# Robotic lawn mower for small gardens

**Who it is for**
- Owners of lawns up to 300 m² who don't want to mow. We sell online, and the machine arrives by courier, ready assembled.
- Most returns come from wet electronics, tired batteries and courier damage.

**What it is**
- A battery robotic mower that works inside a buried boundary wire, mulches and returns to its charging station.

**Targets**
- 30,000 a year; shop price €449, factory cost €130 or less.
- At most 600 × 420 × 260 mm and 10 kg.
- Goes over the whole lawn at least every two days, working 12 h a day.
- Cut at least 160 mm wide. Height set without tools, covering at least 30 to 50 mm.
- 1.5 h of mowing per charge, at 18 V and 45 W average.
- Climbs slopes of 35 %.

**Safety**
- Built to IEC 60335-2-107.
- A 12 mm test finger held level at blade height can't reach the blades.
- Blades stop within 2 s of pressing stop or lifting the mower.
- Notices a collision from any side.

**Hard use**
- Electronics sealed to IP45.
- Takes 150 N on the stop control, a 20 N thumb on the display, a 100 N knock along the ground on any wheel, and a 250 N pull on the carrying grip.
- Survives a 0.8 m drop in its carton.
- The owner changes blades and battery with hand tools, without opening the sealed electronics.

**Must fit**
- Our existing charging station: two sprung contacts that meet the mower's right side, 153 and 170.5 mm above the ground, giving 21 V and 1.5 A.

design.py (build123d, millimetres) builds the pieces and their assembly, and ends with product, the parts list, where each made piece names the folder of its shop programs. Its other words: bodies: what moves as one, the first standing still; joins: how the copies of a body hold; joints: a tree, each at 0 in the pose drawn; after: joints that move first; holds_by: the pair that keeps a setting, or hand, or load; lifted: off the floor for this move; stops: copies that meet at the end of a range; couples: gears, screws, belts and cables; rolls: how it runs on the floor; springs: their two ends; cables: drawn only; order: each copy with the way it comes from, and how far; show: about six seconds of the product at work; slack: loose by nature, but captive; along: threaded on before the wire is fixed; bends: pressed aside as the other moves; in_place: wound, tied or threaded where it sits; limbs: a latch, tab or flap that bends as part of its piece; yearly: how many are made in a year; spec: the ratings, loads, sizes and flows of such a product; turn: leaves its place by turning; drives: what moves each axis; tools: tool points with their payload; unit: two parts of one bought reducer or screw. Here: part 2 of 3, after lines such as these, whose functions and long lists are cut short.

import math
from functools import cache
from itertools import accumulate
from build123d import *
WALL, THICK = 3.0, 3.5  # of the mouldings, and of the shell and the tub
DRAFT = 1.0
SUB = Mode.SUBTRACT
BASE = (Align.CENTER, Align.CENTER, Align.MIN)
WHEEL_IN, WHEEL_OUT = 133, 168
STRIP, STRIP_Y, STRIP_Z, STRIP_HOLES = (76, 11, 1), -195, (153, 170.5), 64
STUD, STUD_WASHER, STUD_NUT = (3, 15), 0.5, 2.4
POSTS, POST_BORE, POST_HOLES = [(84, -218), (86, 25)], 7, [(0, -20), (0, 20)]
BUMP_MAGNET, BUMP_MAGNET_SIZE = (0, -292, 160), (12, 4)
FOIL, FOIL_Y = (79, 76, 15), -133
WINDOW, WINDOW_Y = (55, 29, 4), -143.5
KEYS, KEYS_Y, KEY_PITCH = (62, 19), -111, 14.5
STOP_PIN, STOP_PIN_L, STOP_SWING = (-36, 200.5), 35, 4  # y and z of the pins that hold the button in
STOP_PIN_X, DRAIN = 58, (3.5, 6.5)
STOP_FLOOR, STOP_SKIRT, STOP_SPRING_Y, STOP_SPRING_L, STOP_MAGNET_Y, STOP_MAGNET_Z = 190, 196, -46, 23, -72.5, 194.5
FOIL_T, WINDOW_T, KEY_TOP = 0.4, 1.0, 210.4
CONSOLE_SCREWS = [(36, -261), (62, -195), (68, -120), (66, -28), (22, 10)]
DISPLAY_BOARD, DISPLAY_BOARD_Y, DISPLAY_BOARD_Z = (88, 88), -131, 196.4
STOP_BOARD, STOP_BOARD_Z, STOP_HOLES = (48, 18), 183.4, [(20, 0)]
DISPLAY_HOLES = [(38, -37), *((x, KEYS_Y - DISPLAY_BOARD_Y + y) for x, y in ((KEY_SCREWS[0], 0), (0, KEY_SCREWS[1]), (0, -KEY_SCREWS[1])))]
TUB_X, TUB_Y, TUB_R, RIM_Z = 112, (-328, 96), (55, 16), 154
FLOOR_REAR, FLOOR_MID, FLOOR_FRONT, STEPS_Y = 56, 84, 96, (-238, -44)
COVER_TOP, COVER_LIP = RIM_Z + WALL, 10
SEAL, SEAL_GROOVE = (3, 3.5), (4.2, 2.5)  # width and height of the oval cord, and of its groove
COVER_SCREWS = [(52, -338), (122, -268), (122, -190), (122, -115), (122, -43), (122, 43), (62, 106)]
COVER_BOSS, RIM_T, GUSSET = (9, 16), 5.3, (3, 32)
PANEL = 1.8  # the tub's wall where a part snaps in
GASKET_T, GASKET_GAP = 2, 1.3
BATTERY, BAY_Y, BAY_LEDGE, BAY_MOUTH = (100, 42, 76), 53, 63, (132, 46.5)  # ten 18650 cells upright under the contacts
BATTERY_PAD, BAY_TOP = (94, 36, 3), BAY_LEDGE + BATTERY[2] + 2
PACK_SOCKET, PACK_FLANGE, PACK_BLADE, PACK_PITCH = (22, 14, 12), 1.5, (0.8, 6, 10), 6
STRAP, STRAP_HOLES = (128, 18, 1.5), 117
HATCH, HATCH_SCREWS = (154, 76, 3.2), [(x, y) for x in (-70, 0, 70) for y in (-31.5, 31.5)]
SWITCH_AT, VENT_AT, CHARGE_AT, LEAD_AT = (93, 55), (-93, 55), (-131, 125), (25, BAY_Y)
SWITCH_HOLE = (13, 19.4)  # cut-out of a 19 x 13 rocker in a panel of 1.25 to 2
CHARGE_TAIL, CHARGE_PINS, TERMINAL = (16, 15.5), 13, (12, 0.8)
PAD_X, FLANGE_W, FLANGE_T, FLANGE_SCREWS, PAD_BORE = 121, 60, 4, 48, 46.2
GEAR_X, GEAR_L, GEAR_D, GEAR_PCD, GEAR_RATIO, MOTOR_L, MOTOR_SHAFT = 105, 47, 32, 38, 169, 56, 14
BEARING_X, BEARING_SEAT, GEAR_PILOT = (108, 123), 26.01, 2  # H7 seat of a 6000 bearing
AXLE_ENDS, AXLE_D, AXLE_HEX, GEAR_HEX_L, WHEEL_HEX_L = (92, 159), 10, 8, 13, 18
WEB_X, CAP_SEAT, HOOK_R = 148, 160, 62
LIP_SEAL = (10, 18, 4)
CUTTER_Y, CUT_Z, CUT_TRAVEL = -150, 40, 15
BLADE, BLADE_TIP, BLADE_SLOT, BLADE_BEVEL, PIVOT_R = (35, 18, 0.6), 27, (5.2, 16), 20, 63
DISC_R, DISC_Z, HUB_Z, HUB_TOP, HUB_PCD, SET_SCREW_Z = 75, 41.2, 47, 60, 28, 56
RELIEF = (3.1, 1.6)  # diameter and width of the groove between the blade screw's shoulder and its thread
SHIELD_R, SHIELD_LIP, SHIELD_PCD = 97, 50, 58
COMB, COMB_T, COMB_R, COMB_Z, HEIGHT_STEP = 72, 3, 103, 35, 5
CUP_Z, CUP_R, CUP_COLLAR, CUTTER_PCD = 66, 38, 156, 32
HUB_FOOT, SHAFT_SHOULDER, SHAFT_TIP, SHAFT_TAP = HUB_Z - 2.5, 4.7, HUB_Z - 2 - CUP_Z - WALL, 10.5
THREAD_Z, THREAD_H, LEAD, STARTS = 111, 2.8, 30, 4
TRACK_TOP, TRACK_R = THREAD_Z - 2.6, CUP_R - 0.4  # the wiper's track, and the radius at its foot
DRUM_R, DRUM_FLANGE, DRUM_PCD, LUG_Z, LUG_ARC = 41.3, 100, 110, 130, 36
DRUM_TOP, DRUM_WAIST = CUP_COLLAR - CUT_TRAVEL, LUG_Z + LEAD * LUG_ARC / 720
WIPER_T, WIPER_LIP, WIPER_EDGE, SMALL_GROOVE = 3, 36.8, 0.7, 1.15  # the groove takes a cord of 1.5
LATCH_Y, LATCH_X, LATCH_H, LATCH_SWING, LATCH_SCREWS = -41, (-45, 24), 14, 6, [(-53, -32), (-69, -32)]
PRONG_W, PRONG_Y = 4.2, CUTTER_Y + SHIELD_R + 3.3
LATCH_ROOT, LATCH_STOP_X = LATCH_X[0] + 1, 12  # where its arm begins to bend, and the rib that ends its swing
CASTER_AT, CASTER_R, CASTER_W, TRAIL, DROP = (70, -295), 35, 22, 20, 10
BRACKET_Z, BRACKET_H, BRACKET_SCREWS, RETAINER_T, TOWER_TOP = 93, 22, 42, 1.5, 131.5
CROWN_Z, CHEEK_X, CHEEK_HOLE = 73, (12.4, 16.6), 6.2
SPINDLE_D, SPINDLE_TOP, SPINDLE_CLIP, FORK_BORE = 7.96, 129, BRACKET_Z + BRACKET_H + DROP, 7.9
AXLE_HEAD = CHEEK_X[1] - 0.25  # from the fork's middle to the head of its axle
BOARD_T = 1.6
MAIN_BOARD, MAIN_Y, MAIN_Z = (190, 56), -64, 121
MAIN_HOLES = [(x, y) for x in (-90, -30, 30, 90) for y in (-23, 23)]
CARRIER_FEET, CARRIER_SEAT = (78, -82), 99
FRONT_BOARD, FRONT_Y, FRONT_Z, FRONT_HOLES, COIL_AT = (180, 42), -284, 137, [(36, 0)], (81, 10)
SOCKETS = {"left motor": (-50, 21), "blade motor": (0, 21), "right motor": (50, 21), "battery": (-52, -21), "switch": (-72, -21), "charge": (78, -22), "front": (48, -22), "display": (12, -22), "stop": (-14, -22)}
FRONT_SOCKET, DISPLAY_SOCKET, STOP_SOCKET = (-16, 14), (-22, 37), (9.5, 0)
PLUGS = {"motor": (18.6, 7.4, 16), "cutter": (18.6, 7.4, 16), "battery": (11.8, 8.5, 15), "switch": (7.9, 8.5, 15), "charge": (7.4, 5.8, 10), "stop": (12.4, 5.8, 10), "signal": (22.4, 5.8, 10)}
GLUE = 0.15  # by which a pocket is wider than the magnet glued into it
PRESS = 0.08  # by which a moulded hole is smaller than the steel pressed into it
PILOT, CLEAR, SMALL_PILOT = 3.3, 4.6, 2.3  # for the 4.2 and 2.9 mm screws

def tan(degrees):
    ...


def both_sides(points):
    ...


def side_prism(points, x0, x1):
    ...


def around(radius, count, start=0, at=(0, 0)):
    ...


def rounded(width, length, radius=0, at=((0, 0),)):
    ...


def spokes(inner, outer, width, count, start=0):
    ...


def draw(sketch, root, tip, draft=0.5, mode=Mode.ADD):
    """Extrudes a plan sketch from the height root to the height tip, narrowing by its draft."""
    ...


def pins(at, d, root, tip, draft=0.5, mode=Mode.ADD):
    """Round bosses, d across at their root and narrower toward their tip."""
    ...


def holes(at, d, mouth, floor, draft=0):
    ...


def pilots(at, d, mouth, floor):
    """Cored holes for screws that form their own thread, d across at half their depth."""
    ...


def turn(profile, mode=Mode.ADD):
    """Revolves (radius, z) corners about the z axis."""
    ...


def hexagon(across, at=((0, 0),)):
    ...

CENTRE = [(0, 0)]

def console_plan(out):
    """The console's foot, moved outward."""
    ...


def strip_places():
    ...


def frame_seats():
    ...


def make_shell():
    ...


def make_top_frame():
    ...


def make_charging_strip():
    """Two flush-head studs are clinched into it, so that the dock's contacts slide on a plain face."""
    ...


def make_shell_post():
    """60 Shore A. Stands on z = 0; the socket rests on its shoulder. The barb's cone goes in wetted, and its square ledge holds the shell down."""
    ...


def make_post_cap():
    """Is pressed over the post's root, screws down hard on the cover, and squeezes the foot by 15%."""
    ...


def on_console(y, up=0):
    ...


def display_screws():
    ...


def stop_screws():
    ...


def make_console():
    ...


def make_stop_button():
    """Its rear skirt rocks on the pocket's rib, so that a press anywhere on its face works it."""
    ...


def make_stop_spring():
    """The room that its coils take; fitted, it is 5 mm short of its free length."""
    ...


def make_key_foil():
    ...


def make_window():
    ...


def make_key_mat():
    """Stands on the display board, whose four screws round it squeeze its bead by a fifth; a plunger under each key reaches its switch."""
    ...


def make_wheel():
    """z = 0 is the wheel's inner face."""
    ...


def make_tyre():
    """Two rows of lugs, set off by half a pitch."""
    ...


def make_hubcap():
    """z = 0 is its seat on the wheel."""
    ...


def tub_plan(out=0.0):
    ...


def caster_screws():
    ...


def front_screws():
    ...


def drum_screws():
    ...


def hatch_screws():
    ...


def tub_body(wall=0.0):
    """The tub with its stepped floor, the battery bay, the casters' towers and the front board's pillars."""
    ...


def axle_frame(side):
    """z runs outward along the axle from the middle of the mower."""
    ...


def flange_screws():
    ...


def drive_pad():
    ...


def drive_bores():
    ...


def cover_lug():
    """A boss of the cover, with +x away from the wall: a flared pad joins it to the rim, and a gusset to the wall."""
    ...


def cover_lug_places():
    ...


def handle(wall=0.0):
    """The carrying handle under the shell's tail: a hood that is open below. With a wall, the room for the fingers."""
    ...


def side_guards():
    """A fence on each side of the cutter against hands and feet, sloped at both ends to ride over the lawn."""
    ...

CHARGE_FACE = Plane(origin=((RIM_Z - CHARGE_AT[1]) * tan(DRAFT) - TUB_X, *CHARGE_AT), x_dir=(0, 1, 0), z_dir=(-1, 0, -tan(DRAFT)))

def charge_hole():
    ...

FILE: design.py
def make_tub():
    cutter, wide, deep = [(0, CUTTER_Y)], *SEAL_GROOVE
    with BuildPart() as tub:
        add(tub_body())
        # Rim with the seal's groove, and the cover's bosses outside the seal
        draw(tub_plan(wide + 2.2), RIM_Z, RIM_Z - RIM_T, DRAFT)
        with Locations(*cover_lug_places()):
            add(cover_lug())
        add([handle(), side_guards()])
        add([tub_body(THICK), handle(WALL), charge_hole()], mode=SUB)
        with BuildSketch(Plane.XY.offset(RIM_Z - deep)):
            add(tub_plan(wide))
            add(tub_plan(), mode=SUB)
        extrude(amount=deep, mode=SUB)
        pilots(both_sides(COVER_SCREWS), PILOT, RIM_Z, RIM_Z - 14)
        # Collar for the drum, with ribs to the walls
        floor = FLOOR_MID + THICK
        draw(spokes(47, 76, 2, 8, 22.5).moved(Pos(0, CUTTER_Y)), floor - 1, floor + 8, 1)
        draw(rounded(2 * TUB_X - 5, 2, 0, [(0, CUTTER_Y)]), floor - 1, floor + 8, 1)
        for y, low in ((-250, FLOOR_FRONT), (-200, FLOOR_MID), (CUTTER_Y, FLOOR_MID), (BAY_Y, FLOOR_REAR)):
            draw(rounded(6.4, 2.8, 0, both_sides([(TUB_X - 5.2, y)])), low + 2, RIM_Z - COVER_LIP - 2)
        pins(cutter, 2 * DRUM_R + 15, floor - 1, DRUM_FLANGE)
        pins(drum_screws(), 9.4, floor - 1, DRUM_FLANGE)
        holes(cutter, 2 * DRUM_R + 6.8, DRUM_FLANGE, floor, 0.5)
        holes(cutter, 2 * DRUM_R + 11.4, DRUM_FLANGE, DRUM_FLANGE - 1.55)
        holes(cutter, 2 * CUP_R + 0.4, floor, FLOOR_MID)
        pilots(drum_screws(), PILOT, DRUM_FLANGE, floor + 0.5)
        # Seats of the boards and the casters
        pins(both_sides([CARRIER_FEET]), 9, floor - 1, CARRIER_SEAT)
        pilots(both_sides([CARRIER_FEET]), PILOT, CARRIER_SEAT, floor)
        pins(front_screws(), 6.6, FRONT_Z - 11, FRONT_Z)
        pilots(front_screws(), SMALL_PILOT, FRONT_Z, FRONT_Z - 10)
        pins(both_sides([(CASTER_AT[0], CASTER_AT[1] - 7)]), 3, TOWER_TOP + 2, FRONT_Z, 2)
        pins(caster_screws(), 9, FLOOR_FRONT + 1, FLOOR_FRONT + 13.5)
        pilots(caster_screws(), PILOT, FLOOR_FRONT, FLOOR_FRONT + 11)
        # Height latch, battery strap, hatch inserts, vent, switch and the battery's socket
        pins(LATCH_SCREWS, 9, FLOOR_REAR + 1, FLOOR_REAR + 13.5)
        pilots(LATCH_SCREWS, PILOT, FLOOR_REAR, FLOOR_REAR + 11)
        swung = LATCH_Y + WALL / 2 + (LATCH_STOP_X + 1.2 - LATCH_ROOT) * tan(LATCH_SWING)
        draw(rounded(2.4, 12, 0, [(LATCH_STOP_X, swung + 6)]), FLOOR_REAR + 1, FLOOR_REAR - LATCH_H / 2)
        strap = both_sides([(STRAP_HOLES / 2, BAY_Y)])
        pins(strap, 9, BAY_LEDGE + 1, BAY_LEDGE + 15.5)
        pilots(strap, PILOT, BAY_LEDGE, BAY_LEDGE + 13)
        pins(hatch_screws(), 10.4, FLOOR_REAR + 1, FLOOR_REAR + 12)
        holes(hatch_screws(), 5, FLOOR_REAR, FLOOR_REAR + 9.5)
        holes([VENT_AT], 12, FLOOR_REAR, FLOOR_REAR + THICK)
        for at, (w, l), z in ((SWITCH_AT, SWITCH_HOLE, FLOOR_REAR), (LEAD_AT, PACK_SOCKET[:2], BAY_TOP)):
            draw(rounded(w, l, 0, [at]), z, z + THICK, 0, SUB)
            draw(rounded(w + 5, l + 5, 2, [at]), z + PANEL, z + THICK, -30, SUB)
        # Pads of the wheel drives
        with Locations(axle_frame(1), axle_frame(-1)):
            add(drive_pad())
            add(drive_bores(), mode=SUB)
    return tub.part


def post_screws():
    return [(x + u, y + v) for x, y in both_sides(POSTS) for u, v in POST_HOLES]


def make_cover():
    with BuildPart() as cover:
        draw(tub_plan(SEAL_GROOVE[0] + 2.2), RIM_Z, COVER_TOP, 0)
        pins(both_sides(COVER_SCREWS), 11, RIM_Z, COVER_TOP, 0)
        # The lip that finds the tub and keeps the seal squeezed between the screws, blind bosses and ribs
        draw(tub_plan(-THICK - 0.5), RIM_Z, RIM_Z - COVER_LIP, DRAFT)
        draw(tub_plan(-THICK - 0.5 - WALL), RIM_Z - COVER_LIP, RIM_Z, DRAFT, SUB)
        bosses = both_sides(CONSOLE_SCREWS) + post_screws()
        pins(bosses, 9, RIM_Z + 1, COVER_TOP - 13.5)
        draw(rounded(150, 2, 0, [(0, -275), (0, -312), (0, 56), (0, 80)]), COVER_TOP - 1, COVER_TOP + 2, 0)
        pilots(bosses, PILOT, COVER_TOP, COVER_TOP - 11)
        holes(both_sides(COVER_SCREWS), CLEAR, COVER_TOP, RIM_Z)
        # Opening under the console, with the gasket's seat
        draw(console_plan(4.2), COVER_TOP, COVER_TOP - GASKET_GAP, 0, SUB)
        draw(console_plan(-2), COVER_TOP, RIM_Z, 0, SUB)
    return cover.part


def make_perimeter_seal():
    """Silicone of 30 Shore A, so soft that the cover stays down on it between its screws."""
    with BuildPart() as seal:
        path = tub_plan(SEAL_GROOVE[0] / 2).face().outer_wire()
        with BuildSketch(Plane(origin=path @ 0, x_dir=(0, 0, 1), z_dir=path % 0)):
            Ellipse(SEAL[1] / 2, SEAL[0] / 2)
        sweep(path=path)
    return seal.part


def make_console_gasket():
    with BuildPart() as gasket:
        draw(console_plan(3.6), 0, GASKET_T, 0)
        draw(console_plan(-1.4), 0, GASKET_T, 0, SUB)
    return gasket.part


def make_hatch():
    """z = 0 is the face that meets the tub."""
    (w, l), thick = BAY_MOUTH, HATCH[2]
    with BuildPart() as hatch:
        draw(rounded(*HATCH[:2], 7), 0, -thick, 2)
        draw(rounded(w + 9.6, l + 9.6, 7.8), 0, -GASKET_GAP, 0, SUB)
        draw(rounded(w - 0.8, l - 0.8, 2.6), -GASKET_GAP - 0.5, 2, 2)
        draw(rounded(w - 4.8, l - 4.8, 1), 2, -0.7, 0, SUB)
        holes(HATCH_SCREWS, 4.5, 0, -thick)
    return hatch.part


def make_hatch_gasket():
    w, l = BAY_MOUTH
    with BuildPart() as gasket:
        draw(rounded(w + 8.6, l + 8.6, 7.3), 0, GASKET_T, 0)
        draw(rounded(w, l, 3), 0, GASKET_T, 0, SUB)
    return gasket.part


def make_battery_pad():
    with BuildPart() as pad:
        draw(rounded(*BATTERY_PAD[:2], 4), 0, BATTERY_PAD[2], 0)
        draw(rounded(PACK_SOCKET[0] + 6, PACK_SOCKET[1] + 6, 3, [(LEAD_AT[0], 0)]), 0, BATTERY_PAD[2], 0, SUB)
    return pad.part


def make_battery_strap():
    with BuildPart() as strap:
        draw(rounded(*STRAP[:2], 3), 0, STRAP[2], 0)
        holes(both_sides([(STRAP_HOLES / 2, 0)]), CLEAR, 0, STRAP[2])
    return strap.part


# ---- Wheel drives
def make_drive_flange():
    """z = 0 is its seat on the tub. The lip seal, and the axle with its two 6000 bearings, go in from the gearbox's side."""
    back, shoulder = GEAR_X - PAD_X, BEARING_X[1] + 8 - PAD_X
    seal = shoulder + LIP_SEAL[2]
    with BuildPart() as flange:
        draw(rounded(FLANGE_W, FLANGE_W, 6), 0, FLANGE_T, 2)
        turn([(0, back), (15.8, back), (16.3, 0), (19.8, 0), (20, -4), (PAD_BORE / 2 - 0.9, -4), (PAD_BORE / 2 - 0.3, -3.3), (PAD_BORE / 2 - 0.2, 0), (PAD_BORE / 2 - 0.2, 1), (17.5, 1), (17.5, FLANGE_T), (16.3, FLANGE_T + 1.2), (16, shoulder + 3), (12.2, shoulder + 3), (12, seal + 3), (0, seal + 3)])
        pins(around(GEAR_PCD / 2, 4), 7.4, 1, back, 2)
        draw(spokes(14, GEAR_PCD / 2 + 0.3, 7, 4), 1, back, 2)
        turn([(PAD_BORE / 2 - 0.15, 0), (PAD_BORE / 2 + 2.7, 0), (PAD_BORE / 2 + 2.6, 1.55), (PAD_BORE / 2 - 0.05, 1.55)], SUB)
        turn([(0, back), (BEARING_SEAT / 2 + 0.5, back), (BEARING_SEAT / 2, back + 0.5), (BEARING_SEAT / 2, shoulder), (LIP_SEAL[1] / 2 + 0.5, shoulder), (LIP_SEAL[1] / 2, shoulder + 0.5), (LIP_SEAL[1] / 2, seal), (6.5, seal), (6.5, seal + 3), (0, seal + 3)], SUB)
        holes(flange_screws(), CLEAR + 0.3, FLANGE_T, 0, 3)
        holes(around(GEAR_PCD / 2, 4), 3, back, back + 8)
        holes(around(GEAR_PCD / 2, 4), 2.5, back, back + 10)
    return flange.part


def axle_profile():
    """(radius, z) from the gearbox end: a hexagon at each end, and a collar between the bearings."""
    length, r, tip = AXLE_ENDS[1] - AXLE_ENDS[0], AXLE_D / 2, AXLE_HEX / math.sqrt(3)
    a, b = BEARING_X[0] + 8 - AXLE_ENDS[0], BEARING_X[1] - AXLE_ENDS[0]
    return [(tip - 0.8, 0), (tip, 0.8), (tip, GEAR_HEX_L), (r, GEAR_HEX_L + 1), (r, a), (6.5, a), (6.5, b), (r, b), (r, length - WHEEL_HEX_L - 1), (tip, length - WHEEL_HEX_L), (tip, length - 0.8), (tip - 0.8, length)]


def make_wheel_axle():
    length = AXLE_ENDS[1] - AXLE_ENDS[0]
    with BuildPart() as axle:
        turn([(0, 0), *axle_profile(), (0, length)])
        for z, high in ((0, GEAR_HEX_L), (length - WHEEL_HEX_L, WHEEL_HEX_L)):
            with BuildSketch(Plane.XY.offset(z)):
                Circle(6)
                RegularPolygon(AXLE_HEX / 2, 6, major_radius=False, mode=SUB)
            extrude(amount=high, mode=SUB)
        turn([(0, length), (2.5, length), (2.5, length - 11), (2.1, length - 11), (2.1, length - 14), (0, length - 15.3)], SUB)
    return axle.part


def motor_ears():
    with BuildSketch() as ears:
        SlotOverall(GEAR_PCD + 7, 7, rotation=45)
    return ears.sketch


def shaft_plan(d):
    """The wheel motor's shaft, with its flat."""
    with BuildSketch() as plan:
        Circle(d / 2)
        with Locations((d - 0.5, 0)):
            Rectangle(d, d, mode=SUB)
    return plan.sketch


def make_gearbox():
    """z = 0 is the face of its flange, which shuts the planet carrier in; the pilot bears on the wave washer behind the inner bearing's outer ring."""
    with BuildPart() as gearbox:
        draw(motor_ears(), -GEAR_L, 7 - GEAR_L, 0)
        turn([(4.03, -GEAR_L), (GEAR_D / 2, -GEAR_L), (GEAR_D / 2, -4), (22.5, -4), (22.5, 0), (12.97, 0), (12.97, GEAR_PILOT), (10.5, GEAR_PILOT), (10.5, 0), (6, 0), (6, -0.95), (8.03, -0.95), (8.03, -17), (4.03, -17)])
        holes(CENTRE, 12.04, -GEAR_L, 2.5 - GEAR_L)
        holes(CENTRE, 8.06, -GEAR_L, -17)
        holes(around(GEAR_PCD / 2, 2, 45), 3, -GEAR_L, 7 - GEAR_L)
        holes(around(GEAR_PCD / 2, 4), 3.3, 0, -4)
    return gearbox.part


def make_gearbox_output():
    """The planet carrier takes torque only: the axle's end and its shoulder stand clear of it."""
    with BuildPart() as carrier:
        pins(CENTRE, 16, -16.95, -1, 0)
        draw(hexagon(AXLE_HEX + 0.06), -1, AXLE_ENDS[0] - GEAR_X - 1.5, 0, SUB)
    return carrier.part


def make_sun_pinion():
    with BuildPart() as pinion:
        pins(CENTRE, 8, 3 - GEAR_L, -17.05, 0)
        draw(shaft_plan(4), 3 - GEAR_L, MOTOR_SHAFT + 0.5 - GEAR_L, 0, SUB)
    return pinion.part


def make_wheel_motor():
    """z = 0 is its face; the brake fills its last 14 mm."""
    with BuildPart() as motor:
        draw(motor_ears(), 0, -4, 0)
        holes(CENTRE, 8, 0, -4)
        holes(around(GEAR_PCD / 2, 2, 45), 3.3, 0, -4)
        turn([(0, -MOTOR_L), (GEAR_D / 2 - 1, -MOTOR_L), (GEAR_D / 2, -MOTOR_L + 1), (GEAR_D / 2, 0), (6, 0), (6, 2), (2.03, 2), (2.03, -6), (8.5, -6), (8.5, -36), (2.03, -36), (2.03, -52), (0, -52)])
    return motor.part


def make_wheel_rotor():
    with BuildPart() as rotor:
        turn([(0, -51.95), (2, -51.95), (2, -35.9), (8, -35.9), (8, -6.1), (2, -6.1), (2, 2.5), (0, 2.5)])
        draw(shaft_plan(4), 2.5, MOTOR_SHAFT, 0)
    return rotor.part


# ---- Cutter, each piece about its axis at its height over the lawn
def helix_rib(section, z, degrees, start=0):
    """A length of thread: the (radius, rise) section, swept from the height z at the angle start."""
    path = Helix(LEAD, LEAD * degrees / 360, CUP_R, center=(0, 0, z), mode=Mode.PRIVATE)
    face = Face(Wire.make_polygon([(r, 0, z + up) for r, up in section]))
    return Solid.sweep(face, Wire(path.edges()), is_frenet=True).rotate(Axis.Z, start)


def cup_body():
    with BuildPart() as body:
        turn([(0, CUP_Z), (TRACK_R - 1, CUP_Z), (TRACK_R, CUP_Z + 1.5), (CUP_R, TRACK_TOP), (CUP_R, CUP_COLLAR), (DRUM_R + 3, CUP_COLLAR), (DRUM_R + 3, CUP_COLLAR + WALL), (CUP_R - 2.3, CUP_COLLAR + WALL), (CUP_R - 3.15, CUP_Z + WALL), (0, CUP_Z + WALL)])
        pins(CENTRE, LIP_SEAL[1] + 5.4, CUP_Z + 1, CUP_Z - LIP_SEAL[2] - 0.5, 2)
        pins(around(SHIELD_PCD / 2, 3, 30), 9, CUP_Z + 1, CUP_Z + 13.5)
        pilots(around(SHIELD_PCD / 2, 3, 30), PILOT, CUP_Z, CUP_Z + 11)
        turn([(0, CUP_Z - 4.5), (LIP_SEAL[1] / 2 + 0.5, CUP_Z - 4.5), (LIP_SEAL[1] / 2, CUP_Z - 4), (LIP_SEAL[1] / 2, CUP_Z), (8.1, CUP_Z), (8.1, CUP_Z + WALL), (0, CUP_Z + WALL)], SUB)
        holes(around(CUTTER_PCD / 2, 4, 45), 3.3, CUP_Z, CUP_Z + WALL)
        # Groove of the O-ring that seals the motor's face outside its screws
        turn([(18.75, CUP_Z + WALL), (20.85, CUP_Z + WALL), (20.8, CUP_Z + WALL - SMALL_GROOVE), (18.8, CUP_Z + WALL - SMALL_GROOVE)], SUB)
    return body.part


def make_motor_cup():
    """A four-start thread of one turn's travel; under it the wiper's track, which is drafted and has no seam."""
    crest = CUP_R + THREAD_H
    with BuildPart() as cup:
        with BuildPart() as thread:
            turns = (CUP_COLLAR + 3 - THREAD_Z) / LEAD
            add(helix_rib([(CUP_R - 0.7, -2.2), (crest, -1.2), (crest, 1.2), (CUP_R - 0.7, 2.2)], THREAD_Z, 360 * turns))
            split(bisect_by=Plane.XY.offset(CUP_COLLAR + 0.5), keep=Keep.BOTTOM)
            add([thread.part.rotate(Axis.Z, 360 * k / STARTS) for k in range(1, STARTS)])
        add(cup_body())
    return cup.part


def drum_lug_starts():
    return [360 * k / STARTS + 360 * (LUG_Z - THREAD_Z - LEAD / STARTS / 2) / LEAD for k in range(STARTS)]


def make_drum():
    foot = FLOOR_MID + THICK + WIPER_T - 0.4
    with BuildPart() as drum:
        turn([(DRUM_R + 0.4, foot), (DRUM_R + 2.6, foot), (DRUM_R + 3.05, foot + 0.8), (DRUM_R + 3.15, DRUM_FLANGE), (DRUM_PCD / 2 + 6, DRUM_FLANGE), (DRUM_PCD / 2 + 6, DRUM_FLANGE + WALL), (DRUM_R + 3.4, DRUM_FLANGE + WALL), (DRUM_R + 3, DRUM_TOP), (DRUM_R + 0.7, DRUM_TOP), (DRUM_R + 0.15, DRUM_TOP - 0.8), (DRUM_R, DRUM_WAIST)])
        draw(spokes(DRUM_R + 2, DRUM_PCD / 2 + 4, 2, 4, 65), DRUM_FLANGE + 1, DRUM_FLANGE + 12, 1)
        holes(around(DRUM_PCD / 2, 4), CLEAR, DRUM_FLANGE, DRUM_FLANGE + WALL)
        add([helix_rib([(CUP_R + 0.4, -1.6), (DRUM_R + 1, -2.7), (DRUM_R + 1, 2.7), (CUP_R + 0.4, 1.6)], LUG_Z, LUG_ARC, start) for start in drum_lug_starts()])
    return drum.part


def make_height_latch():
    """Its prong stands between two of the shield's teeth and locks it both ways; a finger pulls the spring arm's end back, with 6 N, to free it."""
    (root, tip), (first, last), foot = LATCH_X, LATCH_SCREWS, FLOOR_REAR - WALL
    with BuildPart() as latch:
        draw(rounded(root - last[0] + 7, first[1] - LATCH_Y + 8.5, 1, [((root + last[0] - 7) / 2, (first[1] + LATCH_Y + 4.5) / 2)]), FLOOR_REAR, foot, 0)
        with BuildSketch(mode=Mode.PRIVATE) as arm:
            with Locations((last[0] - 6, LATCH_Y)):
                Rectangle(tip - last[0] + 6, WALL, align=(Align.MIN, Align.CENTER))
            with Locations((0, LATCH_Y)):
                Rectangle(PRONG_W, LATCH_Y - PRONG_Y, align=(Align.CENTER, Align.MAX))
            with Locations((tip, LATCH_Y)):
                Circle(2)
            with Locations((root - 2, LATCH_Y)):
                Rectangle(2.4, first[1] - LATCH_Y + 5, align=(Align.CENTER, Align.MIN))
        draw(arm.sketch, FLOOR_REAR - 0.6, FLOOR_REAR - LATCH_H)
        holes(LATCH_SCREWS, CLEAR, FLOOR_REAR, foot)
    return latch.part


def make_wiper_ring():
    """Its flange is squeezed under the drum. Its greased lip leans toward the wet side, scrapes the cup as it rises, and is 1 mm tight against 0.5 of side play."""
    heel, high = DRUM_R - 0.2, WIPER_T + 2.2
    with BuildPart() as wiper:
        turn([(heel - 0.5, 0), (DRUM_R + 2.9, 0), (DRUM_R + 2.9, WIPER_T), (heel + 0.2, WIPER_T), (heel, high), (heel - 1.6, high), (WIPER_LIP, 1.5), (WIPER_LIP, 1.1), (WIPER_LIP + 1, WIPER_EDGE), (heel - 1.1, WIPER_T + 0.2)])
    return wiper.part


def make_blade_motor():
    """z = 0 is its face."""
    with BuildPart() as motor:
        turn([(5.03, -2), (8, -2), (8, 0), (21, 0), (21, 60), (19, 62), (0, 62), (0, 58), (4.03, 58), (4.03, 50), (11.5, 50), (11.5, 10), (5.03, 10)])
        holes(around(CUTTER_PCD / 2, 4, 45), 3, 0, 7)
    return motor.part


def make_blade_rotor():
    """The shaft has a flat for the torque, and a tapped end for the screw that draws the hub up to its shoulder."""
    shoulder, tip = HUB_TOP - CUP_Z - WALL, SHAFT_TIP
    with BuildPart() as rotor:
        turn([(0, tip), (3.5, tip), (3.99, tip + 0.5), (3.99, shoulder), (SHAFT_SHOULDER, shoulder), (5, shoulder + 1), (5, 10.1), (11, 10.1), (11, 49.9), (4, 49.9), (4, 57.95), (0, 57.95)])
        draw(rounded(2, 8, 0, [(4.5, 0)]), tip, shoulder - 1, 0, SUB)
        holes(CENTRE, 4, tip, tip + SHAFT_TAP)
    return rotor.part


def hub_profile():
    return [(7.5, HUB_FOOT), (8, HUB_Z - 2), (8, HUB_Z), (18.5, HUB_Z), (19, HUB_Z + 0.5), (19, HUB_Z + 5.5), (18.5, HUB_Z + 6), (9.5, HUB_Z + 6), (9.5, HUB_TOP - 0.5), (9, HUB_TOP)]


def make_disc_hub():
    with BuildPart() as hub:
        turn([(4, HUB_FOOT), *hub_profile(), (4.3, HUB_TOP), (4, HUB_TOP - 0.3)])
        holes(around(HUB_PCD / 2, 3, 60), 4, HUB_Z, HUB_Z + 6)
        add(Solid.make_cylinder(2, 10, Plane((0, 0, SET_SCREW_Z), z_dir=(1, 0, 0))), mode=SUB)
    return hub.part


def make_blade_disc():
    pivots, top = around(PIVOT_R, 3), DISC_Z + WALL
    with BuildPart() as disc:
        turn([(8.1, HUB_Z - WALL), (21, HUB_Z - WALL), (33, DISC_Z), (DISC_R, DISC_Z), (DISC_R - 0.2, top + 2), (DISC_R - 2.4, top + 2), (DISC_R - 2.6, top), (33.4, top), (21.4, HUB_Z), (8.6, HUB_Z), (8.1, HUB_Z - 0.5)])
        draw(spokes(22, DISC_R - 1.5, 1.8, 6), top - 0.2, top + 2, 0)
        pins(pivots, 11.4, top - 1, DISC_Z + 8.2, 2)
        holes(pivots, 5, DISC_Z, DISC_Z + 8.2)
        holes(around(HUB_PCD / 2, 3, 60), 4.4, HUB_Z - WALL, HUB_Z)
    return disc.part


def make_blade():
    """About its pivot, which the blade's flight keeps at the inner end of the slot. Both long edges cut."""
    (length, wide, thick), (slot, reach) = BLADE, BLADE_SLOT
    with BuildPart() as blade:
        with BuildSketch(Plane.YZ.offset(BLADE_TIP - length)):
            run = thick / tan(BLADE_BEVEL)
            Polygon((-wide / 2, 0), (wide / 2, 0), (wide / 2 - run, thick), (run - wide / 2, thick), align=None)
        extrude(amount=length)
        with BuildSketch():
            with Locations(((reach - slot) / 2, 0)):
                SlotOverall(reach, slot)
        extrude(amount=thick, mode=SUB)
    return blade.part


def blade_screw_profile():
    """z = 0 is under the head; the shoulder seats on the brass insert and leaves the blade free."""
    shoulder, (neck, wide) = DISC_Z - CUT_Z + 0.05, RELIEF
    relief = [(neck / 2, shoulder), (neck / 2, shoulder + wide), (2, shoulder + wide)]
    return [(0, -3), (4.2, -3), (5, -2), (5, 0), (2.5, 0), (2.5, shoulder), *relief, (2, shoulder + 7.5), (1.5, shoulder + 8), (0, shoulder + 8)]


def make_blade_screw():
    with BuildPart() as screw:
        turn(blade_screw_profile())
        draw(hexagon(3), -3, -1, 0, SUB)
    return screw.part


def make_shield():
    """Its wall ends 10 above the cut. A comb hangs on to 5 below it: grass passes upright between its teeth, and a 12 mm finger stops short of the blades.
    With the latch pulled back, turning it by the teeth's backs sets the height, 5 mm from tick to tick; its collar is the upper stop."""
    under, stop, outside = CUP_Z - WALL, FLOOR_MID - CUT_TRAVEL, SHIELD_R + 2.6
    with BuildPart() as shield:
        turn([(21, under), (SHIELD_R - 2.2, under), (SHIELD_R - 0.2, under - 2), (SHIELD_R, SHIELD_LIP), (outside, SHIELD_LIP), (outside - 0.2, CUP_Z - 3), (outside - 3.2, CUP_Z),
              (CUP_R + 2.8, CUP_Z), (CUP_R + 2.8, stop), (TRACK_R + 0.6, stop), (TRACK_R + 0.15, CUP_Z), (21, CUP_Z)])
        draw(spokes(CUP_R + 2, SHIELD_R - 2, 2, 12, 15), CUP_Z - 1, CUP_Z + 2, 0)
        teeth = spokes(SHIELD_R + 0.2, COMB_R, COMB_T, COMB, 90 + 180 / COMB)
        draw(teeth, SHIELD_LIP, COMB_Z, 0.6)
        draw(teeth, SHIELD_LIP, CUP_Z - 1, 0.6)
        draw(spokes(DISC_R + 5, SHIELD_R - 4, 1.2, LEAD // HEIGHT_STEP, 90), under, under + 0.4, 0, SUB)
        holes(around(SHIELD_PCD / 2, 3, 30), CLEAR, under, CUP_Z)
    return shield.part


# ---- Casters, about the swivel's axis at their height over the lawn
def bracket_plan():
    with BuildSketch() as plan:
        Ellipse(BRACKET_SCREWS / 2 + 7, 17)
        with Locations(*both_sides([(BRACKET_SCREWS / 2, 0)])):
            Circle(CLEAR / 2, mode=SUB)
    return plan.sketch


def make_caster_bracket():
    """z = 0 is its underside. Two 608 bearings are pressed in; the retainer shuts in the lower one, the tub's tower the upper."""
    top, seat = BRACKET_H, (22 - PRESS) / 2
    with BuildPart() as bracket:
        draw(bracket_plan(), 0, FLOOR_FRONT - BRACKET_Z, 0)
        pins(CENTRE, 28.3, 1, top, 0.7)
        turn([(0, 0), (11.5, 0), (seat, 0.5), (seat, 7), (9.8, 7), (9.6, top - 7), (seat, top - 7), (seat, top - 0.5), (11.5, top), (0, top)], SUB)
    return bracket.part


def make_bearing_retainer():
    with BuildPart() as retainer:
        draw(bracket_plan(), 0, RETAINER_T, 0)
        holes(CENTRE, 18, 0, RETAINER_T)
    return retainer.part


def make_caster_fork():
    (inner, outer), top, tip = CHEEK_X, CROWN_Z + 4, CASTER_R - 8
    with BuildPart() as fork:
        with BuildSketch(Plane.YZ):
            with BuildLine():
                Polyline((TRAIL - 7, CASTER_R - 4), (-11, CROWN_Z - 2), (-11.2, top), (TRAIL + 9, top), (TRAIL + 8, CASTER_R))
                ThreePointArc((TRAIL + 8, CASTER_R), (TRAIL, tip), (TRAIL - 7, CASTER_R - 4))
            make_face()
        extrude(amount=outer, both=True)
        lean = (top - tip) * tan(0.6)
        with BuildSketch(Plane.XZ):
            Polygon((inner + lean, tip - 1), (outer - lean, tip - 1), (outer, top), (-outer, top), (lean - outer, tip - 1), (-inner - lean, tip - 1), (-inner, CROWN_Z), (inner, CROWN_Z), align=None)
        extrude(amount=40, both=True, mode=Mode.INTERSECT)
        pins(CENTRE, 15.6, top - 1, BRACKET_Z - 1, 1)
        with BuildPart() as gussets:
            draw(rounded(2.2, TRAIL + 4, 0, both_sides([(5, TRAIL / 2 + 4)])), top - 1, top + 9, 1)
            split(bisect_by=Plane(origin=(0, TRAIL + 6, top + 0.6), z_dir=(0, 1, 2.2)), keep=Keep.BOTTOM)
        holes(CENTRE, FORK_BORE, CROWN_Z, BRACKET_Z)
        with Locations((0, TRAIL, CASTER_R)):
            Cylinder(CHEEK_HOLE / 2, 2 * outer + 2, rotation=(0, 90, 0), mode=SUB)
    return fork.part


def spindle_profile():
    return [(0, CROWN_Z - 2.4), (5.6, CROWN_Z - 2.4), (6, CROWN_Z - 2), (6, CROWN_Z), (SPINDLE_D / 2, CROWN_Z), (SPINDLE_D / 2, SPINDLE_TOP - 0.5), (3.6, SPINDLE_TOP), ((5 + GLUE) / 2, SPINDLE_TOP), ((5 + GLUE) / 2, SPINDLE_TOP - 2), (0, SPINDLE_TOP - 2)]


def make_caster_spindle():
    with BuildPart() as spindle:
        turn(spindle_profile())
        turn([(3.5, SPINDLE_CLIP), (5, SPINDLE_CLIP), (5, SPINDLE_CLIP + 0.95), (3.5, SPINDLE_CLIP + 0.95)], SUB)
    return spindle.part


def caster_axle_profile():
    """z = 0 is under the head."""
    return [(0, -2), (4.6, -2), (5, -1.6), (5, 0), (3, 0), (3, 2 * AXLE_HEAD + 2.5), (2.5, 2 * AXLE_HEAD + 3), (0, 2 * AXLE_HEAD + 3)]


def make_caster_axle():
    with BuildPart() as axle:
        turn(caster_axle_profile())
        turn([(2.5, 2 * AXLE_HEAD + 0.1), (4, 2 * AXLE_HEAD + 0.1), (4, 2 * AXLE_HEAD + 0.85), (2.5, 2 * AXLE_HEAD + 0.85)], SUB)
    return axle.part


def make_caster_wheel():
    half, hub = CASTER_W / 2, CHEEK_X[0] + 0.1
    with BuildPart() as wheel:
        turn([(3.08, 0), (3.2, hub - 0.4), (3.6, hub), (6.2, hub), (6.6, 1.5), (CASTER_R - 4.2, 1.5), (CASTER_R - 3.9, half), (CASTER_R - 2.2, half), (CASTER_R - 0.7, half - 3), (CASTER_R, 0)])
        draw(spokes(5.5, CASTER_R - 3, 2, 6), 1, half - 2, 1)
        mirror(about=Plane.XY)
    return wheel.part


# ---- Boards
def board(size, screw_holes):
    with BuildPart() as plate:
        draw(rounded(*size, 2), 0, BOARD_T, 0)
        holes(screw_holes, 3.2, 0, BOARD_T)
    return plate.part


def make_main_board():
    with BuildPart() as plate:
        add(board(MAIN_BOARD, MAIN_HOLES))
        for name, ways in (("battery", 3), ("switch", 2)):
            with Locations(SOCKETS[name]), GridLocations(3.96, 0, ways, 1):  # JST VH
                Cylinder(0.85, BOARD_T, align=BASE, mode=SUB)
    return plate.part


def make_front_board():
    return board(FRONT_BOARD, both_sides(FRONT_HOLES))


def make_display_board():
    return board(DISPLAY_BOARD, both_sides(DISPLAY_HOLES))


def make_stop_board():
    return board(STOP_BOARD, both_sides(STOP_HOLES))


MAIN_FRAME = Plane(origin=(0, MAIN_Y, MAIN_Z), x_dir=(-1, 0, 0), z_dir=(0, 1, 0)).location


def make_board_carrier():
    """A lattice behind the main board, in the board's own axes, with two feet."""
    (w, l), seat, reach = MAIN_BOARD, CARRIER_SEAT - MAIN_Z, CARRIER_FEET[1] - MAIN_Y
    with BuildPart() as carrier:
        draw(rounded(w + 4, l + 2, 3), -4, -6.5, 0)
        draw(rounded(46, 28, 4, [(x, 2) for x in (-57, 0, 57)]), -4, -6.5, 0, SUB)
        draw(rounded(16, 6.2, 0, both_sides([(CARRIER_FEET[0], seat)])), -5, reach - 6)
        draw(rounded(18, 6, 0, both_sides([(CARRIER_FEET[0], seat - 3)])), -6.5, reach - 6, 0, SUB)
        draw(rounded(2 * CARRIER_FEET[0] + 14, 2, 0, [(0, 19)]), -5, -12, 1)
        draw(rounded(60, 2, 0, [(0, -15)]), -5, -12, 1)
        draw(rounded(2, 40, 0, both_sides([(30, 0), (CARRIER_FEET[0] + 6.5, -1)])), -5, -12, 1)
        pins(MAIN_HOLES, 6.6, -5, 0)
        pins(MAIN_HOLES, 6.6, -5, -10.5)
        pilots(MAIN_HOLES, SMALL_PILOT, 0, -9)
        with Locations(*((x, seat + 1.5, reach) for x, _ in both_sides([CARRIER_FEET]))):
            Cylinder(CLEAR / 2, 4, rotation=(90, 0, 0), mode=SUB)
    return carrier.part


# ---- Bought parts, to their catalogue sizes
def screw(d, length, head, high, point=0.12, crown=0.62):
    """The origin lies under the head and the shank points to -z. Pan heads have a cross recess, cap heads a hexagon."""
    with BuildPart() as part:
        turn([(0, -length), (d * (0.1 if point > 0.5 else 0.385), -length), (d / 2, point * d - length), (d / 2, 0), (head / 2, 0), (head / 2, high * (0.55 if crown < 0.8 else 0.9)), (head * crown / 2, high), (0, high)])
        draw(spokes(-0.1, 0.42 * d, 0.22 * d, 4) if crown < 0.8 else hexagon(0.8 * d), high, 0.4 * high, 0, SUB)
    return part.part


def make_housing_screw():
    return screw(4.2, 13, 8, 3.5, 0.8)


def make_cover_screw():
    return screw(4.2, 16, 8, 3.5, 0.8)


def make_board_screw():
    return screw(2.9, 9.5, 5.5, 2.4, 0.8)


def make_hatch_screw():
    return screw(4, 10, 8, 3.1)


def make_disc_screw():
    return screw(4, 8, 8, 3.1)


def make_strip_stud():
    """z = 0 is its flush head."""
    d, length = STUD
    with BuildPart() as stud:
        turn([(0, 0), (d / 2, 0), (d / 2, length - 0.36), (d / 2 - 0.35, length), (0, length)])
    return stud.part


def make_motor_screw():
    return screw(3, 8, 5.6, 2.4)


def make_gearbox_screw():
    return screw(3, 10, 5.5, 3, crown=0.9)


def make_wheel_screw():
    return screw(5, 12, 8.5, 5, crown=0.9)


def make_set_screw():
    with BuildPart() as part:
        turn([(0, -6), (1.55, -6), (2, -5.5), (2, 0), (0, 0)])
        draw(hexagon(2), 0, -2, 0, SUB)
    return part.part


def nut(d, across, high):
    with BuildPart() as part:
        draw(hexagon(across), 0, high, 0)
        holes(CENTRE, d, 0, high)
    return part.part


def make_socket_nut():
    return nut(8, 13, 4)


def make_terminal_nut():
    return nut(3, 5.5, STUD_NUT)


def make_strip_nut():
    with BuildPart() as part:
        add(nut(3, 5.5, 2.4))
        turn([(1.5, 2.4), (2.6, 2.4), (2.2, 4), (1.5, 4)])
    return part.part


def make_ring_terminal():
    reach, thick = TERMINAL
    with BuildPart() as terminal:
        pins(CENTRE, 6.4, 0, thick, 0)
        draw(rounded(8, 3.2, 0, [(4, 0)]), 0, thick, 0)
        add(Solid.make_cylinder(1.8, reach / 2, Plane((reach / 2, 0, 2), z_dir=(1, 0, 0))))
        holes(CENTRE, 3.2, 0, thick)
    return terminal.part


def make_stop_pin():
    with BuildPart() as pin:
        Cylinder(2, STOP_PIN_L, align=BASE)
        chamfer(pin.edges().filter_by(GeomType.CIRCLE), 0.5)
    return pin.part


def sleeve(bore, outside, high, start=0):
    with BuildPart() as part:
        turn([(bore / 2, start), (outside / 2, start), (outside / 2, start + high), (bore / 2, start + high)])
    return part.part


def make_wheel_washer():
    return sleeve(5.3, 10, 1)


def make_wear_washer():
    return sleeve(8.1, 14, 1)


def make_strip_washer():
    return sleeve(3.2, 7, STUD_WASHER)


def make_hub_washer():
    return sleeve(4.3, 12, 1)


def make_wave_washer():
    """The room that its waves take when fitted; free, it is 2 high. It takes up the tolerances of the bearings' stack."""
    return sleeve(21.5, 25.7, BEARING_X[0] - GEAR_X - GEAR_PILOT)


def make_insert():
    """Drawn at the size of its hole; its knurl stands 0.3 a side beyond that and is melted into the boss"""
    return sleeve(4, 5, 8, -8)


def make_axle_bearing_inner():
    return sleeve(10, 15.1, 8)


def make_axle_bearing_outer():
    return sleeve(15.16, 26, 8)


def make_caster_bearing():
    return sleeve(8, 22, 7)


def make_lip_seal():
    """As supplied: its rubber case is over the seat's size, and its lip under the shaft's."""
    bore, outside, high = LIP_SEAL[0] - 0.5, LIP_SEAL[1] + 0.25, LIP_SEAL[2]
    with BuildPart() as seal:
        turn([(outside / 2, 0), (outside / 2, high), (bore / 2 + 0.8, high), (bore / 2, 1.2), (bore / 2, 0.6), (bore / 2 + 1.2, 0.6), (bore / 2 + 1.8, high - 1.2), (outside / 2 - 1.2, high - 1.2), (outside / 2 - 1.2, 0)])
    return seal.part

def o_ring(bore, cord):
    with BuildPart() as part:
        Torus((bore + cord) / 2, cord / 2)
    return part.part


def make_flange_o_ring():
    return o_ring(46.5, 2)


def make_motor_o_ring():
    return o_ring(38, 1.5)


def make_socket_o_ring():
    return o_ring(9, 1.5)


def make_drum_o_ring():
    return o_ring(89, 2)


def e_clip(groove, outside, thick):
    with BuildPart() as clip:
        add(sleeve(groove, outside, thick))
        with BuildSketch():
            Polygon((0, 0.42 * groove), (0, -0.42 * groove), (outside / 2, -0.5 * groove), (outside / 2, 0.5 * groove), align=None)
        extrude(amount=thick, mode=SUB)
    return clip.part


def make_spindle_clip():
    return e_clip(7, 14, 0.9)


def make_axle_clip():
    return e_clip(5, 11, 0.7)


def magnet(d, high):
    with BuildPart() as part:
        Cylinder(d / 2, high, align=BASE)
        chamfer(part.edges().filter_by(GeomType.CIRCLE), 0.2)
    return part.part


def make_lift_magnet():
    return magnet(5, 3)


def make_stop_magnet():
    return magnet(6, 3)


def make_bump_magnet():
    return magnet(*BUMP_MAGNET_SIZE)


def pack_blades(x, play=0.0):
    return rounded(PACK_BLADE[0], PACK_BLADE[1] + play, 0, [(x + k * PACK_PITCH, 0) for k in (-1, 0, 1)])


def make_battery():
    """It has no lead: three sprung contacts in its top take the socket's blades as it is pushed home."""
    with BuildPart() as pack:
        draw(rounded(*BATTERY[:2], 5), 0, BATTERY[2], 0)
        chamfer(pack.faces().sort_by(Axis.Z)[-1].edges(), 1.5)
        draw(pack_blades(LEAD_AT[0], 2), BATTERY[2], BATTERY[2] + PACK_FLANGE - PACK_BLADE[2], 0, SUB)
    return pack.part


def make_battery_socket():
    """z = 0 is the bay's roof. Its flange takes the pack's push, and its catches the pull."""
    w, l, high = PACK_SOCKET
    with BuildPart() as socket:
        draw(rounded(w + 4, l + 4, 2), 0, -PACK_FLANGE, 0)
        draw(rounded(w - 0.2, l - 0.2), 0, high, 0)
        add(side_prism([(-l / 2 - 0.4, PANEL + 0.05), (l / 2 + 0.4, PANEL + 0.05), (l / 2 - 0.2, 6), (0.2 - l / 2, 6)], -4, 4))
        draw(pack_blades(0), 0, -PACK_BLADE[2], 0)
    return socket.part


def make_main_switch():
    """z = 0 is the panel's face; the rocker stands out along +z."""
    with BuildPart() as switch:
        draw(rounded(15, 21, 1), 0, 2, 0)
        add(side_prism([(-8, 2), (8, 2), (8, 5), (0, 3.2), (-8, 3)], -5, 5))
        draw(rounded(12.8, 19), 0, -11, 0)
        add(side_prism([(-10.1, -PANEL - 0.05), (10.1, -PANEL - 0.05), (9.4, -7), (-9.4, -7)], -3, 3))
        draw(rounded(4.8, 0.8, 0, [(0, -3.5), (0, 3.5)]), -11, -17, 0)
    return switch.part


def make_vent():
    with BuildPart() as vent:
        turn([(0, 4), (7, 4), (8, 3), (8, 0), (6, 0), (6, -THICK - 0.05), (6.35, -THICK - 0.05), (5.6, -8), (4.6, -8), (4.6, 2), (0, 2)])
    return vent.part


def make_charge_socket():
    """z = 0 is the panel's face."""
    with BuildPart() as socket:
        turn([(0, -CHARGE_PINS), (2.6, -CHARGE_PINS), (2.6, -9), (4, -9), (4, 0), (4.35, 0), (4.35, SMALL_GROOVE), (6.4, SMALL_GROOVE), (6.4, 0), (7.5, 0), (7.5, 3.5), (4, 3.5), (4, 9.5), (0, 9.5)])
    return socket.part


def make_shell_plug():
    """The right-angle plug of the shell's lead, as it stands on the socket, with its tail toward -x."""
    reach, high = CHARGE_TAIL
    with BuildPart() as plug:
        turn([(0, 9.5), (4, 9.5), (4, 4), (5, 4), (5, high + 4), (4.4, high + 4.6), (0, high + 4.6)])
        add(Solid.make_cone(3.9, 3.2, reach, Plane((0, 0, high), z_dir=(-1, 0, 0))))
    return plug.part


def plug(width, length, high):
    """A keyed header with its plug in it, standing on its board."""
    with BuildPart() as part:
        draw(rounded(width, length), 0, 0.7 * high, 0)
        draw(rounded(width - 1.6, length - 1.6), 0, high, 0)
        draw(rounded(3.4, 1.4, 0, [(0, length / 2 + 0.5)]), 0.4 * high, 0.9 * high, 0)
        draw(rounded(3.4, 2, 0, [(0, length / 2 - 0.5)]), 0.75 * high, 0.9 * high, 0)
    return part.part


def make_motor_plug():
    return plug(*PLUGS["motor"])


def make_cutter_plug():
    return plug(*PLUGS["cutter"])


def make_battery_plug():
    return plug(*PLUGS["battery"])


def make_switch_plug():
    return plug(*PLUGS["switch"])


def make_charge_plug():
    return plug(*PLUGS["charge"])


def make_stop_plug():
    return plug(*PLUGS["stop"])


def make_signal_plug():
    return plug(*PLUGS["signal"])


def make_boundary_coil():
    with BuildPart() as coil:
        turn([(0, 0), (5, 0), (5, 2), (4.5, 2), (4.5, 10), (5, 10), (5, 12), (0, 12)])
    return coil.part


def make_display():
    """Four seven-segment digits with a colon, and a row of status lamps."""
    with BuildPart() as display:
        draw(rounded(WINDOW[0] - 2, WINDOW[1] - 2, 3), 0, 8.5, 0)
        digits = [(x, 3) for x in (-19, -8, 8, 19)]
        draw(rounded(5.4, 1.5, 0, [(x, y + d) for x, y in digits for d in (-7, 0, 7)]), 8.5, 9.2, 0)
        draw(rounded(1.5, 5.2, 0, [(x + u, y + d) for x, y in digits for u in (-3.6, 3.6) for d in (-3.5, 3.5)]), 8.5, 9.2, 0)
        pins([(0, 0.5), (0, 5.5)], 1.8, 8.5, 9.2, 0)
        draw(rounded(5, 3.4, 0.8, [(x, -9.5) for x, _ in digits]), 8.5, 9.2, 0)
    return display.part


# ---- Places
def down(points, z):
    """Screws that go in from above."""
    return [Location((x, y, z)) for x, y in points]


def up(points, z):
    return [Location((x, y, z), (180, 0, 0)) for x, y in points]


def on_axles(x, flip=False, at=CENTRE):
    return [axle_frame(side) * Location((u, v, x), (180 * flip, 0, 0)) for side in (1, -1) for u, v in at]


def on_casters(z=0, y=0, x=0, angles=(0, 0, 0)):
    return [Location((u + x, v + y, z), angles) for u, v in both_sides([CASTER_AT])]


def on_cutter(radius, count, start=0):
    return around(radius, count, start, (0, CUTTER_Y))


def on_main(*names):
    return [MAIN_FRAME * Pos(*SOCKETS[name], BOARD_T) for name in names]


def on_strips(z, flip=False, sides=(1, -1)):
    return [place * Location((side * STRIP_HOLES / 2, 0, z), (180 * flip, 0, 0)) for place in strip_places() for side in sides]


def copies(places, piece):
    return [place * piece for place in places]


HERE, CUTTER, CHARGE = Location(), Pos(0, CUTTER_Y, 0), CHARGE_FACE.location
TERMINAL_SEAT = -THICK - STUD_WASHER - STUD_NUT  # each terminal lies between two nuts, so that no plastic carries its contact's pressure
DISPLAY_TOP = DISPLAY_BOARD_Z + BOARD_T

if __name__ == "__main__":
    housing_screw, cover_screw, board_screw = make_housing_screw(), make_cover_screw(), make_board_screw()
    hatch_screw, lip_seal, signal_plug, insert = make_hatch_screw(), make_lip_seal(), make_signal_plug(), make_insert()
    assembly = Compound(children=[
        HERE * make_tub(),  # Tub-1
        HERE * make_cover(),  # Cover-1
        Pos(0, 0, RIM_Z - SEAL_GROOVE[1] / 2) * make_perimeter_seal(),  # Perimeter seal-1
        *copies(down(both_sides(COVER_SCREWS), COVER_TOP), cover_screw),  # Cover screw
        Location((*SWITCH_AT, FLOOR_REAR), (180, 0, 0)) * make_main_switch(),  # Main switch-1
        Location((*VENT_AT, FLOOR_REAR), (180, 0, 0)) * make_vent(),  # Vent-1
        CHARGE * make_charge_socket(),  # Charge socket-1
        CHARGE * Pos(0, 0, SMALL_GROOVE / 2) * make_socket_o_ring(),  # Socket O-ring-1
        CHARGE * Location((0, 0, -THICK), (180, 0, 0)) * make_socket_nut(),  # Socket nut-1
        CHARGE * make_shell_plug(),  # Shell plug-1

        HERE * make_shell(),  # Shell-1
        HERE * make_top_frame(),  # Top frame-1
        *copies([Location((x, y, seat - WALL), (180, 0, 0)) for x, y, seat in frame_seats()], housing_screw),  # Frame screw
        Pos(*BUMP_MAGNET) * make_bump_magnet(),  # Bump magnet-1
        *copies(strip_places(), make_charging_strip()),  # Charging strip
        *copies(on_strips(STRIP[2], True), make_strip_stud()),  # Strip stud
        *copies(on_strips(-THICK, True), make_strip_washer()),  # Strip washer
        *copies(on_strips(-THICK - STUD_WASHER, True, [-1]), make_terminal_nut()),  # Terminal nut
        *copies(on_strips(TERMINAL_SEAT, True, [-1]), make_ring_terminal()),  # Ring terminal
        *copies(on_strips(-THICK - STUD_WASHER, True, [1]) + on_strips(TERMINAL_SEAT - TERMINAL[1], True, [-1]), make_strip_nut()),  # Strip nut
        *copies(down(both_sides(POSTS), COVER_TOP), make_shell_post()),  # Shell post
        *copies(down(both_sides(POSTS), COVER_TOP), make_post_cap()),  # Post cap
        *copies(down(post_screws(), COVER_TOP + WALL), housing_screw),  # Post screw

        HERE * make_console(),  # Console-1
        Pos(0, 0, COVER_TOP - (GASKET_GAP + GASKET_T) / 2) * make_console_gasket(),  # Console gasket-1
        *copies(down(both_sides(CONSOLE_SCREWS), COVER_TOP + WALL), housing_screw),  # Console screw
        HERE * make_stop_button(),  # Stop button-1
        *copies([Location((side * STOP_PIN_X, *STOP_PIN), (0, -90 * side, 0)) for side in (1, -1)], make_stop_pin()),  # Stop pin
        Pos(0, STOP_SPRING_Y, STOP_FLOOR) * make_stop_spring(),  # Stop spring-1
        Pos(0, STOP_MAGNET_Y, STOP_MAGNET_Z) * make_stop_magnet(),  # Stop magnet-1
        Pos(0, STOP_MAGNET_Y, STOP_BOARD_Z) * make_stop_board(),  # Stop board-1
        *copies(up(stop_screws(), STOP_BOARD_Z), board_screw),  # Stop board screw
        *copies(up([(STOP_SOCKET[0], STOP_MAGNET_Y + STOP_SOCKET[1])], STOP_BOARD_Z) + on_main("stop"), make_stop_plug()),  # Stop plug
        on_console(FOIL_Y, 0.1 - FOIL_T) * make_key_foil(),  # Key foil-1
        on_console(WINDOW_Y, 0.1 - FOIL_T - WINDOW_T) * make_window(),  # Window-1
        Pos(0, KEYS_Y, DISPLAY_TOP) * make_key_mat(),  # Key mat-1
        Pos(0, DISPLAY_BOARD_Y, DISPLAY_BOARD_Z) * make_display_board(),  # Display board-1
        Pos(0, WINDOW_Y, DISPLAY_TOP) * make_display(),  # Display-1
        *copies(up(display_screws(), DISPLAY_BOARD_Z), board_screw),  # Display screw
        Location((DISPLAY_SOCKET[0], DISPLAY_BOARD_Y + DISPLAY_SOCKET[1], DISPLAY_BOARD_Z), (180, 0, 0)) * signal_plug,  # Signal plug-1

        *copies(on_axles(PAD_X), make_drive_flange()),  # Drive flange
        *copies(on_axles(PAD_X + 0.78), make_flange_o_ring()),  # Flange O-ring
        *copies(on_axles(PAD_X + FLANGE_T, at=flange_screws()), housing_screw),  # Flange screw
        *copies(on_axles(BEARING_X[1] + 8), lip_seal),  # Axle seal
        *copies(on_axles(BEARING_X[0]) + on_axles(BEARING_X[1]), make_axle_bearing_outer()),  # Axle bearing outer ring
        *copies(on_axles(BEARING_X[0]) + on_axles(BEARING_X[1]), make_axle_bearing_inner()),  # Axle bearing inner ring
        *copies(on_axles(GEAR_X + GEAR_PILOT), make_wave_washer()),  # Wave washer
        *copies(on_axles(AXLE_ENDS[0]), make_wheel_axle()),  # Wheel axle
        *copies(on_axles(GEAR_X), make_gearbox()),  # Gearbox
        *copies(on_axles(GEAR_X), make_gearbox_output()),  # Gearbox output
        *copies(on_axles(GEAR_X), make_sun_pinion()),  # Sun pinion
        *copies(on_axles(GEAR_X - GEAR_L), make_wheel_motor()),  # Wheel motor
        *copies(on_axles(GEAR_X - GEAR_L), make_wheel_rotor()),  # Wheel rotor
        *copies(on_axles(GEAR_X - 4, True, around(GEAR_PCD / 2, 4)) + on_axles(GEAR_X - GEAR_L - 4, True, around(GEAR_PCD / 2, 2, 45)), make_gearbox_screw()),  # Gearbox screw
        *copies(on_axles(WHEEL_IN), make_wheel()),  # Wheel
        *copies(on_axles(WHEEL_IN), make_tyre()),  # Tyre
        *copies(on_axles(AXLE_ENDS[1] + WALL), make_wheel_washer()),  # Wheel washer
        *copies(on_axles(AXLE_ENDS[1] + WALL + 1), make_wheel_screw()),  # Wheel screw
        *copies(on_axles(CAP_SEAT), make_hubcap()),  # Hubcap

        CUTTER * Pos(0, 0, FLOOR_MID + THICK - 0.2) * make_wiper_ring(),  # Wiper ring-1
        CUTTER * Pos(0, 0, DRUM_FLANGE - 0.78) * make_drum_o_ring(),  # Drum O-ring-1
        CUTTER * make_drum(),  # Drum-1
        *copies(down(drum_screws(), DRUM_FLANGE + WALL), housing_screw),  # Drum screw
        HERE * make_height_latch(),  # Height latch-1
        *copies(up(LATCH_SCREWS, FLOOR_REAR - WALL), housing_screw),  # Latch screw
        CUTTER * make_motor_cup(),  # Motor cup-1
        CUTTER * Location((0, 0, CUP_Z), (180, 0, 0)) * lip_seal,  # Cutter seal-1
        CUTTER * Pos(0, 0, CUP_Z + WALL - SMALL_GROOVE / 2) * make_motor_o_ring(),  # Motor O-ring-1
        CUTTER * Pos(0, 0, CUP_Z + WALL) * make_blade_motor(),  # Blade motor-1
        CUTTER * Pos(0, 0, CUP_Z + WALL) * make_blade_rotor(),  # Blade rotor-1
        *copies(up(on_cutter(CUTTER_PCD / 2, 4, 45), CUP_Z), make_motor_screw()),  # Motor screw
        CUTTER * make_shield(),  # Shield-1
        *copies(up(on_cutter(SHIELD_PCD / 2, 3, 30), CUP_Z - WALL), housing_screw),  # Shield screw
        CUTTER * make_disc_hub(),  # Disc hub-1
        CUTTER * Location((9.5, 0, SET_SCREW_Z), (0, 90, 0)) * make_set_screw(),  # Set screw-1
        CUTTER * Pos(0, 0, HUB_FOOT - 1) * make_hub_washer(),  # Hub washer-1
        CUTTER * Location((0, 0, HUB_FOOT - 1), (180, 0, 0)) * hatch_screw,  # Hub screw-1
        CUTTER * make_blade_disc(),  # Blade disc-1
        *copies(up(on_cutter(HUB_PCD / 2, 3, 60), HUB_Z - WALL), make_disc_screw()),  # Disc screw
        *copies([CUTTER * Rot(0, 0, 120 * k) * Pos(PIVOT_R, 0, CUT_Z + 0.1) for k in range(3)], make_blade()),  # Blade
        *copies(down(on_cutter(PIVOT_R, 3), CUT_Z - 0.05), make_blade_screw()),  # Blade screw
        *copies(up(on_cutter(PIVOT_R, 3), DISC_Z), insert),  # Blade insert

        *copies(on_casters(BRACKET_Z), make_caster_bracket()),  # Caster bracket
        *copies(on_casters(BRACKET_Z - RETAINER_T), make_bearing_retainer()),  # Bearing retainer
        *copies(up(caster_screws(), BRACKET_Z - RETAINER_T), housing_screw),  # Bracket screw
        *copies(on_casters(BRACKET_Z) + on_casters(BRACKET_Z + BRACKET_H - 7), make_caster_bearing()),  # Caster bearing
        *copies(on_casters(), make_caster_fork()),  # Caster fork
        *copies(on_casters(), make_caster_spindle()),  # Caster spindle
        *copies(on_casters(BRACKET_Z - 1), make_wear_washer()),  # Wear washer
        *copies(on_casters(SPINDLE_CLIP), make_spindle_clip()),  # Spindle clip
        *copies(on_casters(SPINDLE_TOP - 2), make_lift_magnet()),  # Lift magnet
        *copies(on_casters(CASTER_R, TRAIL, 0, (0, 90, 0)), make_caster_wheel()),  # Caster wheel
        *copies(on_casters(CASTER_R, TRAIL, -AXLE_HEAD, (0, 90, 0)), make_caster_axle()),  # Caster axle
        *copies(on_casters(CASTER_R, TRAIL, AXLE_HEAD + 0.1, (0, 90, 0)), make_axle_clip()),  # Axle clip

        Pos(0, BAY_Y, BAY_LEDGE) * make_battery(),  # Battery-1
        Pos(*LEAD_AT, BAY_TOP) * make_battery_socket(),  # Battery socket-1
        Pos(0, BAY_Y, BAY_TOP + 0.5 - BATTERY_PAD[2]) * make_battery_pad(),  # Battery pad-1
        Pos(0, BAY_Y, BAY_LEDGE - STRAP[2]) * make_battery_strap(),  # Battery strap-1
        *copies(up(both_sides([(STRAP_HOLES / 2, BAY_Y)]), BAY_LEDGE - STRAP[2]), housing_screw),  # Strap screw
        *copies(up(hatch_screws(), FLOOR_REAR), insert),  # Hatch insert
        Pos(0, BAY_Y, FLOOR_REAR - (GASKET_GAP + GASKET_T) / 2) * make_hatch_gasket(),  # Hatch gasket-1
        Pos(0, BAY_Y, FLOOR_REAR) * make_hatch(),  # Hatch-1
        *copies(up(hatch_screws(), FLOOR_REAR - HATCH[2]), hatch_screw),  # Hatch screw

        MAIN_FRAME * make_board_carrier(),  # Board carrier-1
        *copies(down(both_sides([CARRIER_FEET]), CARRIER_SEAT + 3), housing_screw),  # Carrier screw
        MAIN_FRAME * make_main_board(),  # Main board-1
        *copies([MAIN_FRAME * Pos(x, y, BOARD_T) for x, y in MAIN_HOLES], board_screw),  # Main board screw
        *copies(on_main("left motor", "right motor"), make_motor_plug()),  # Motor plug
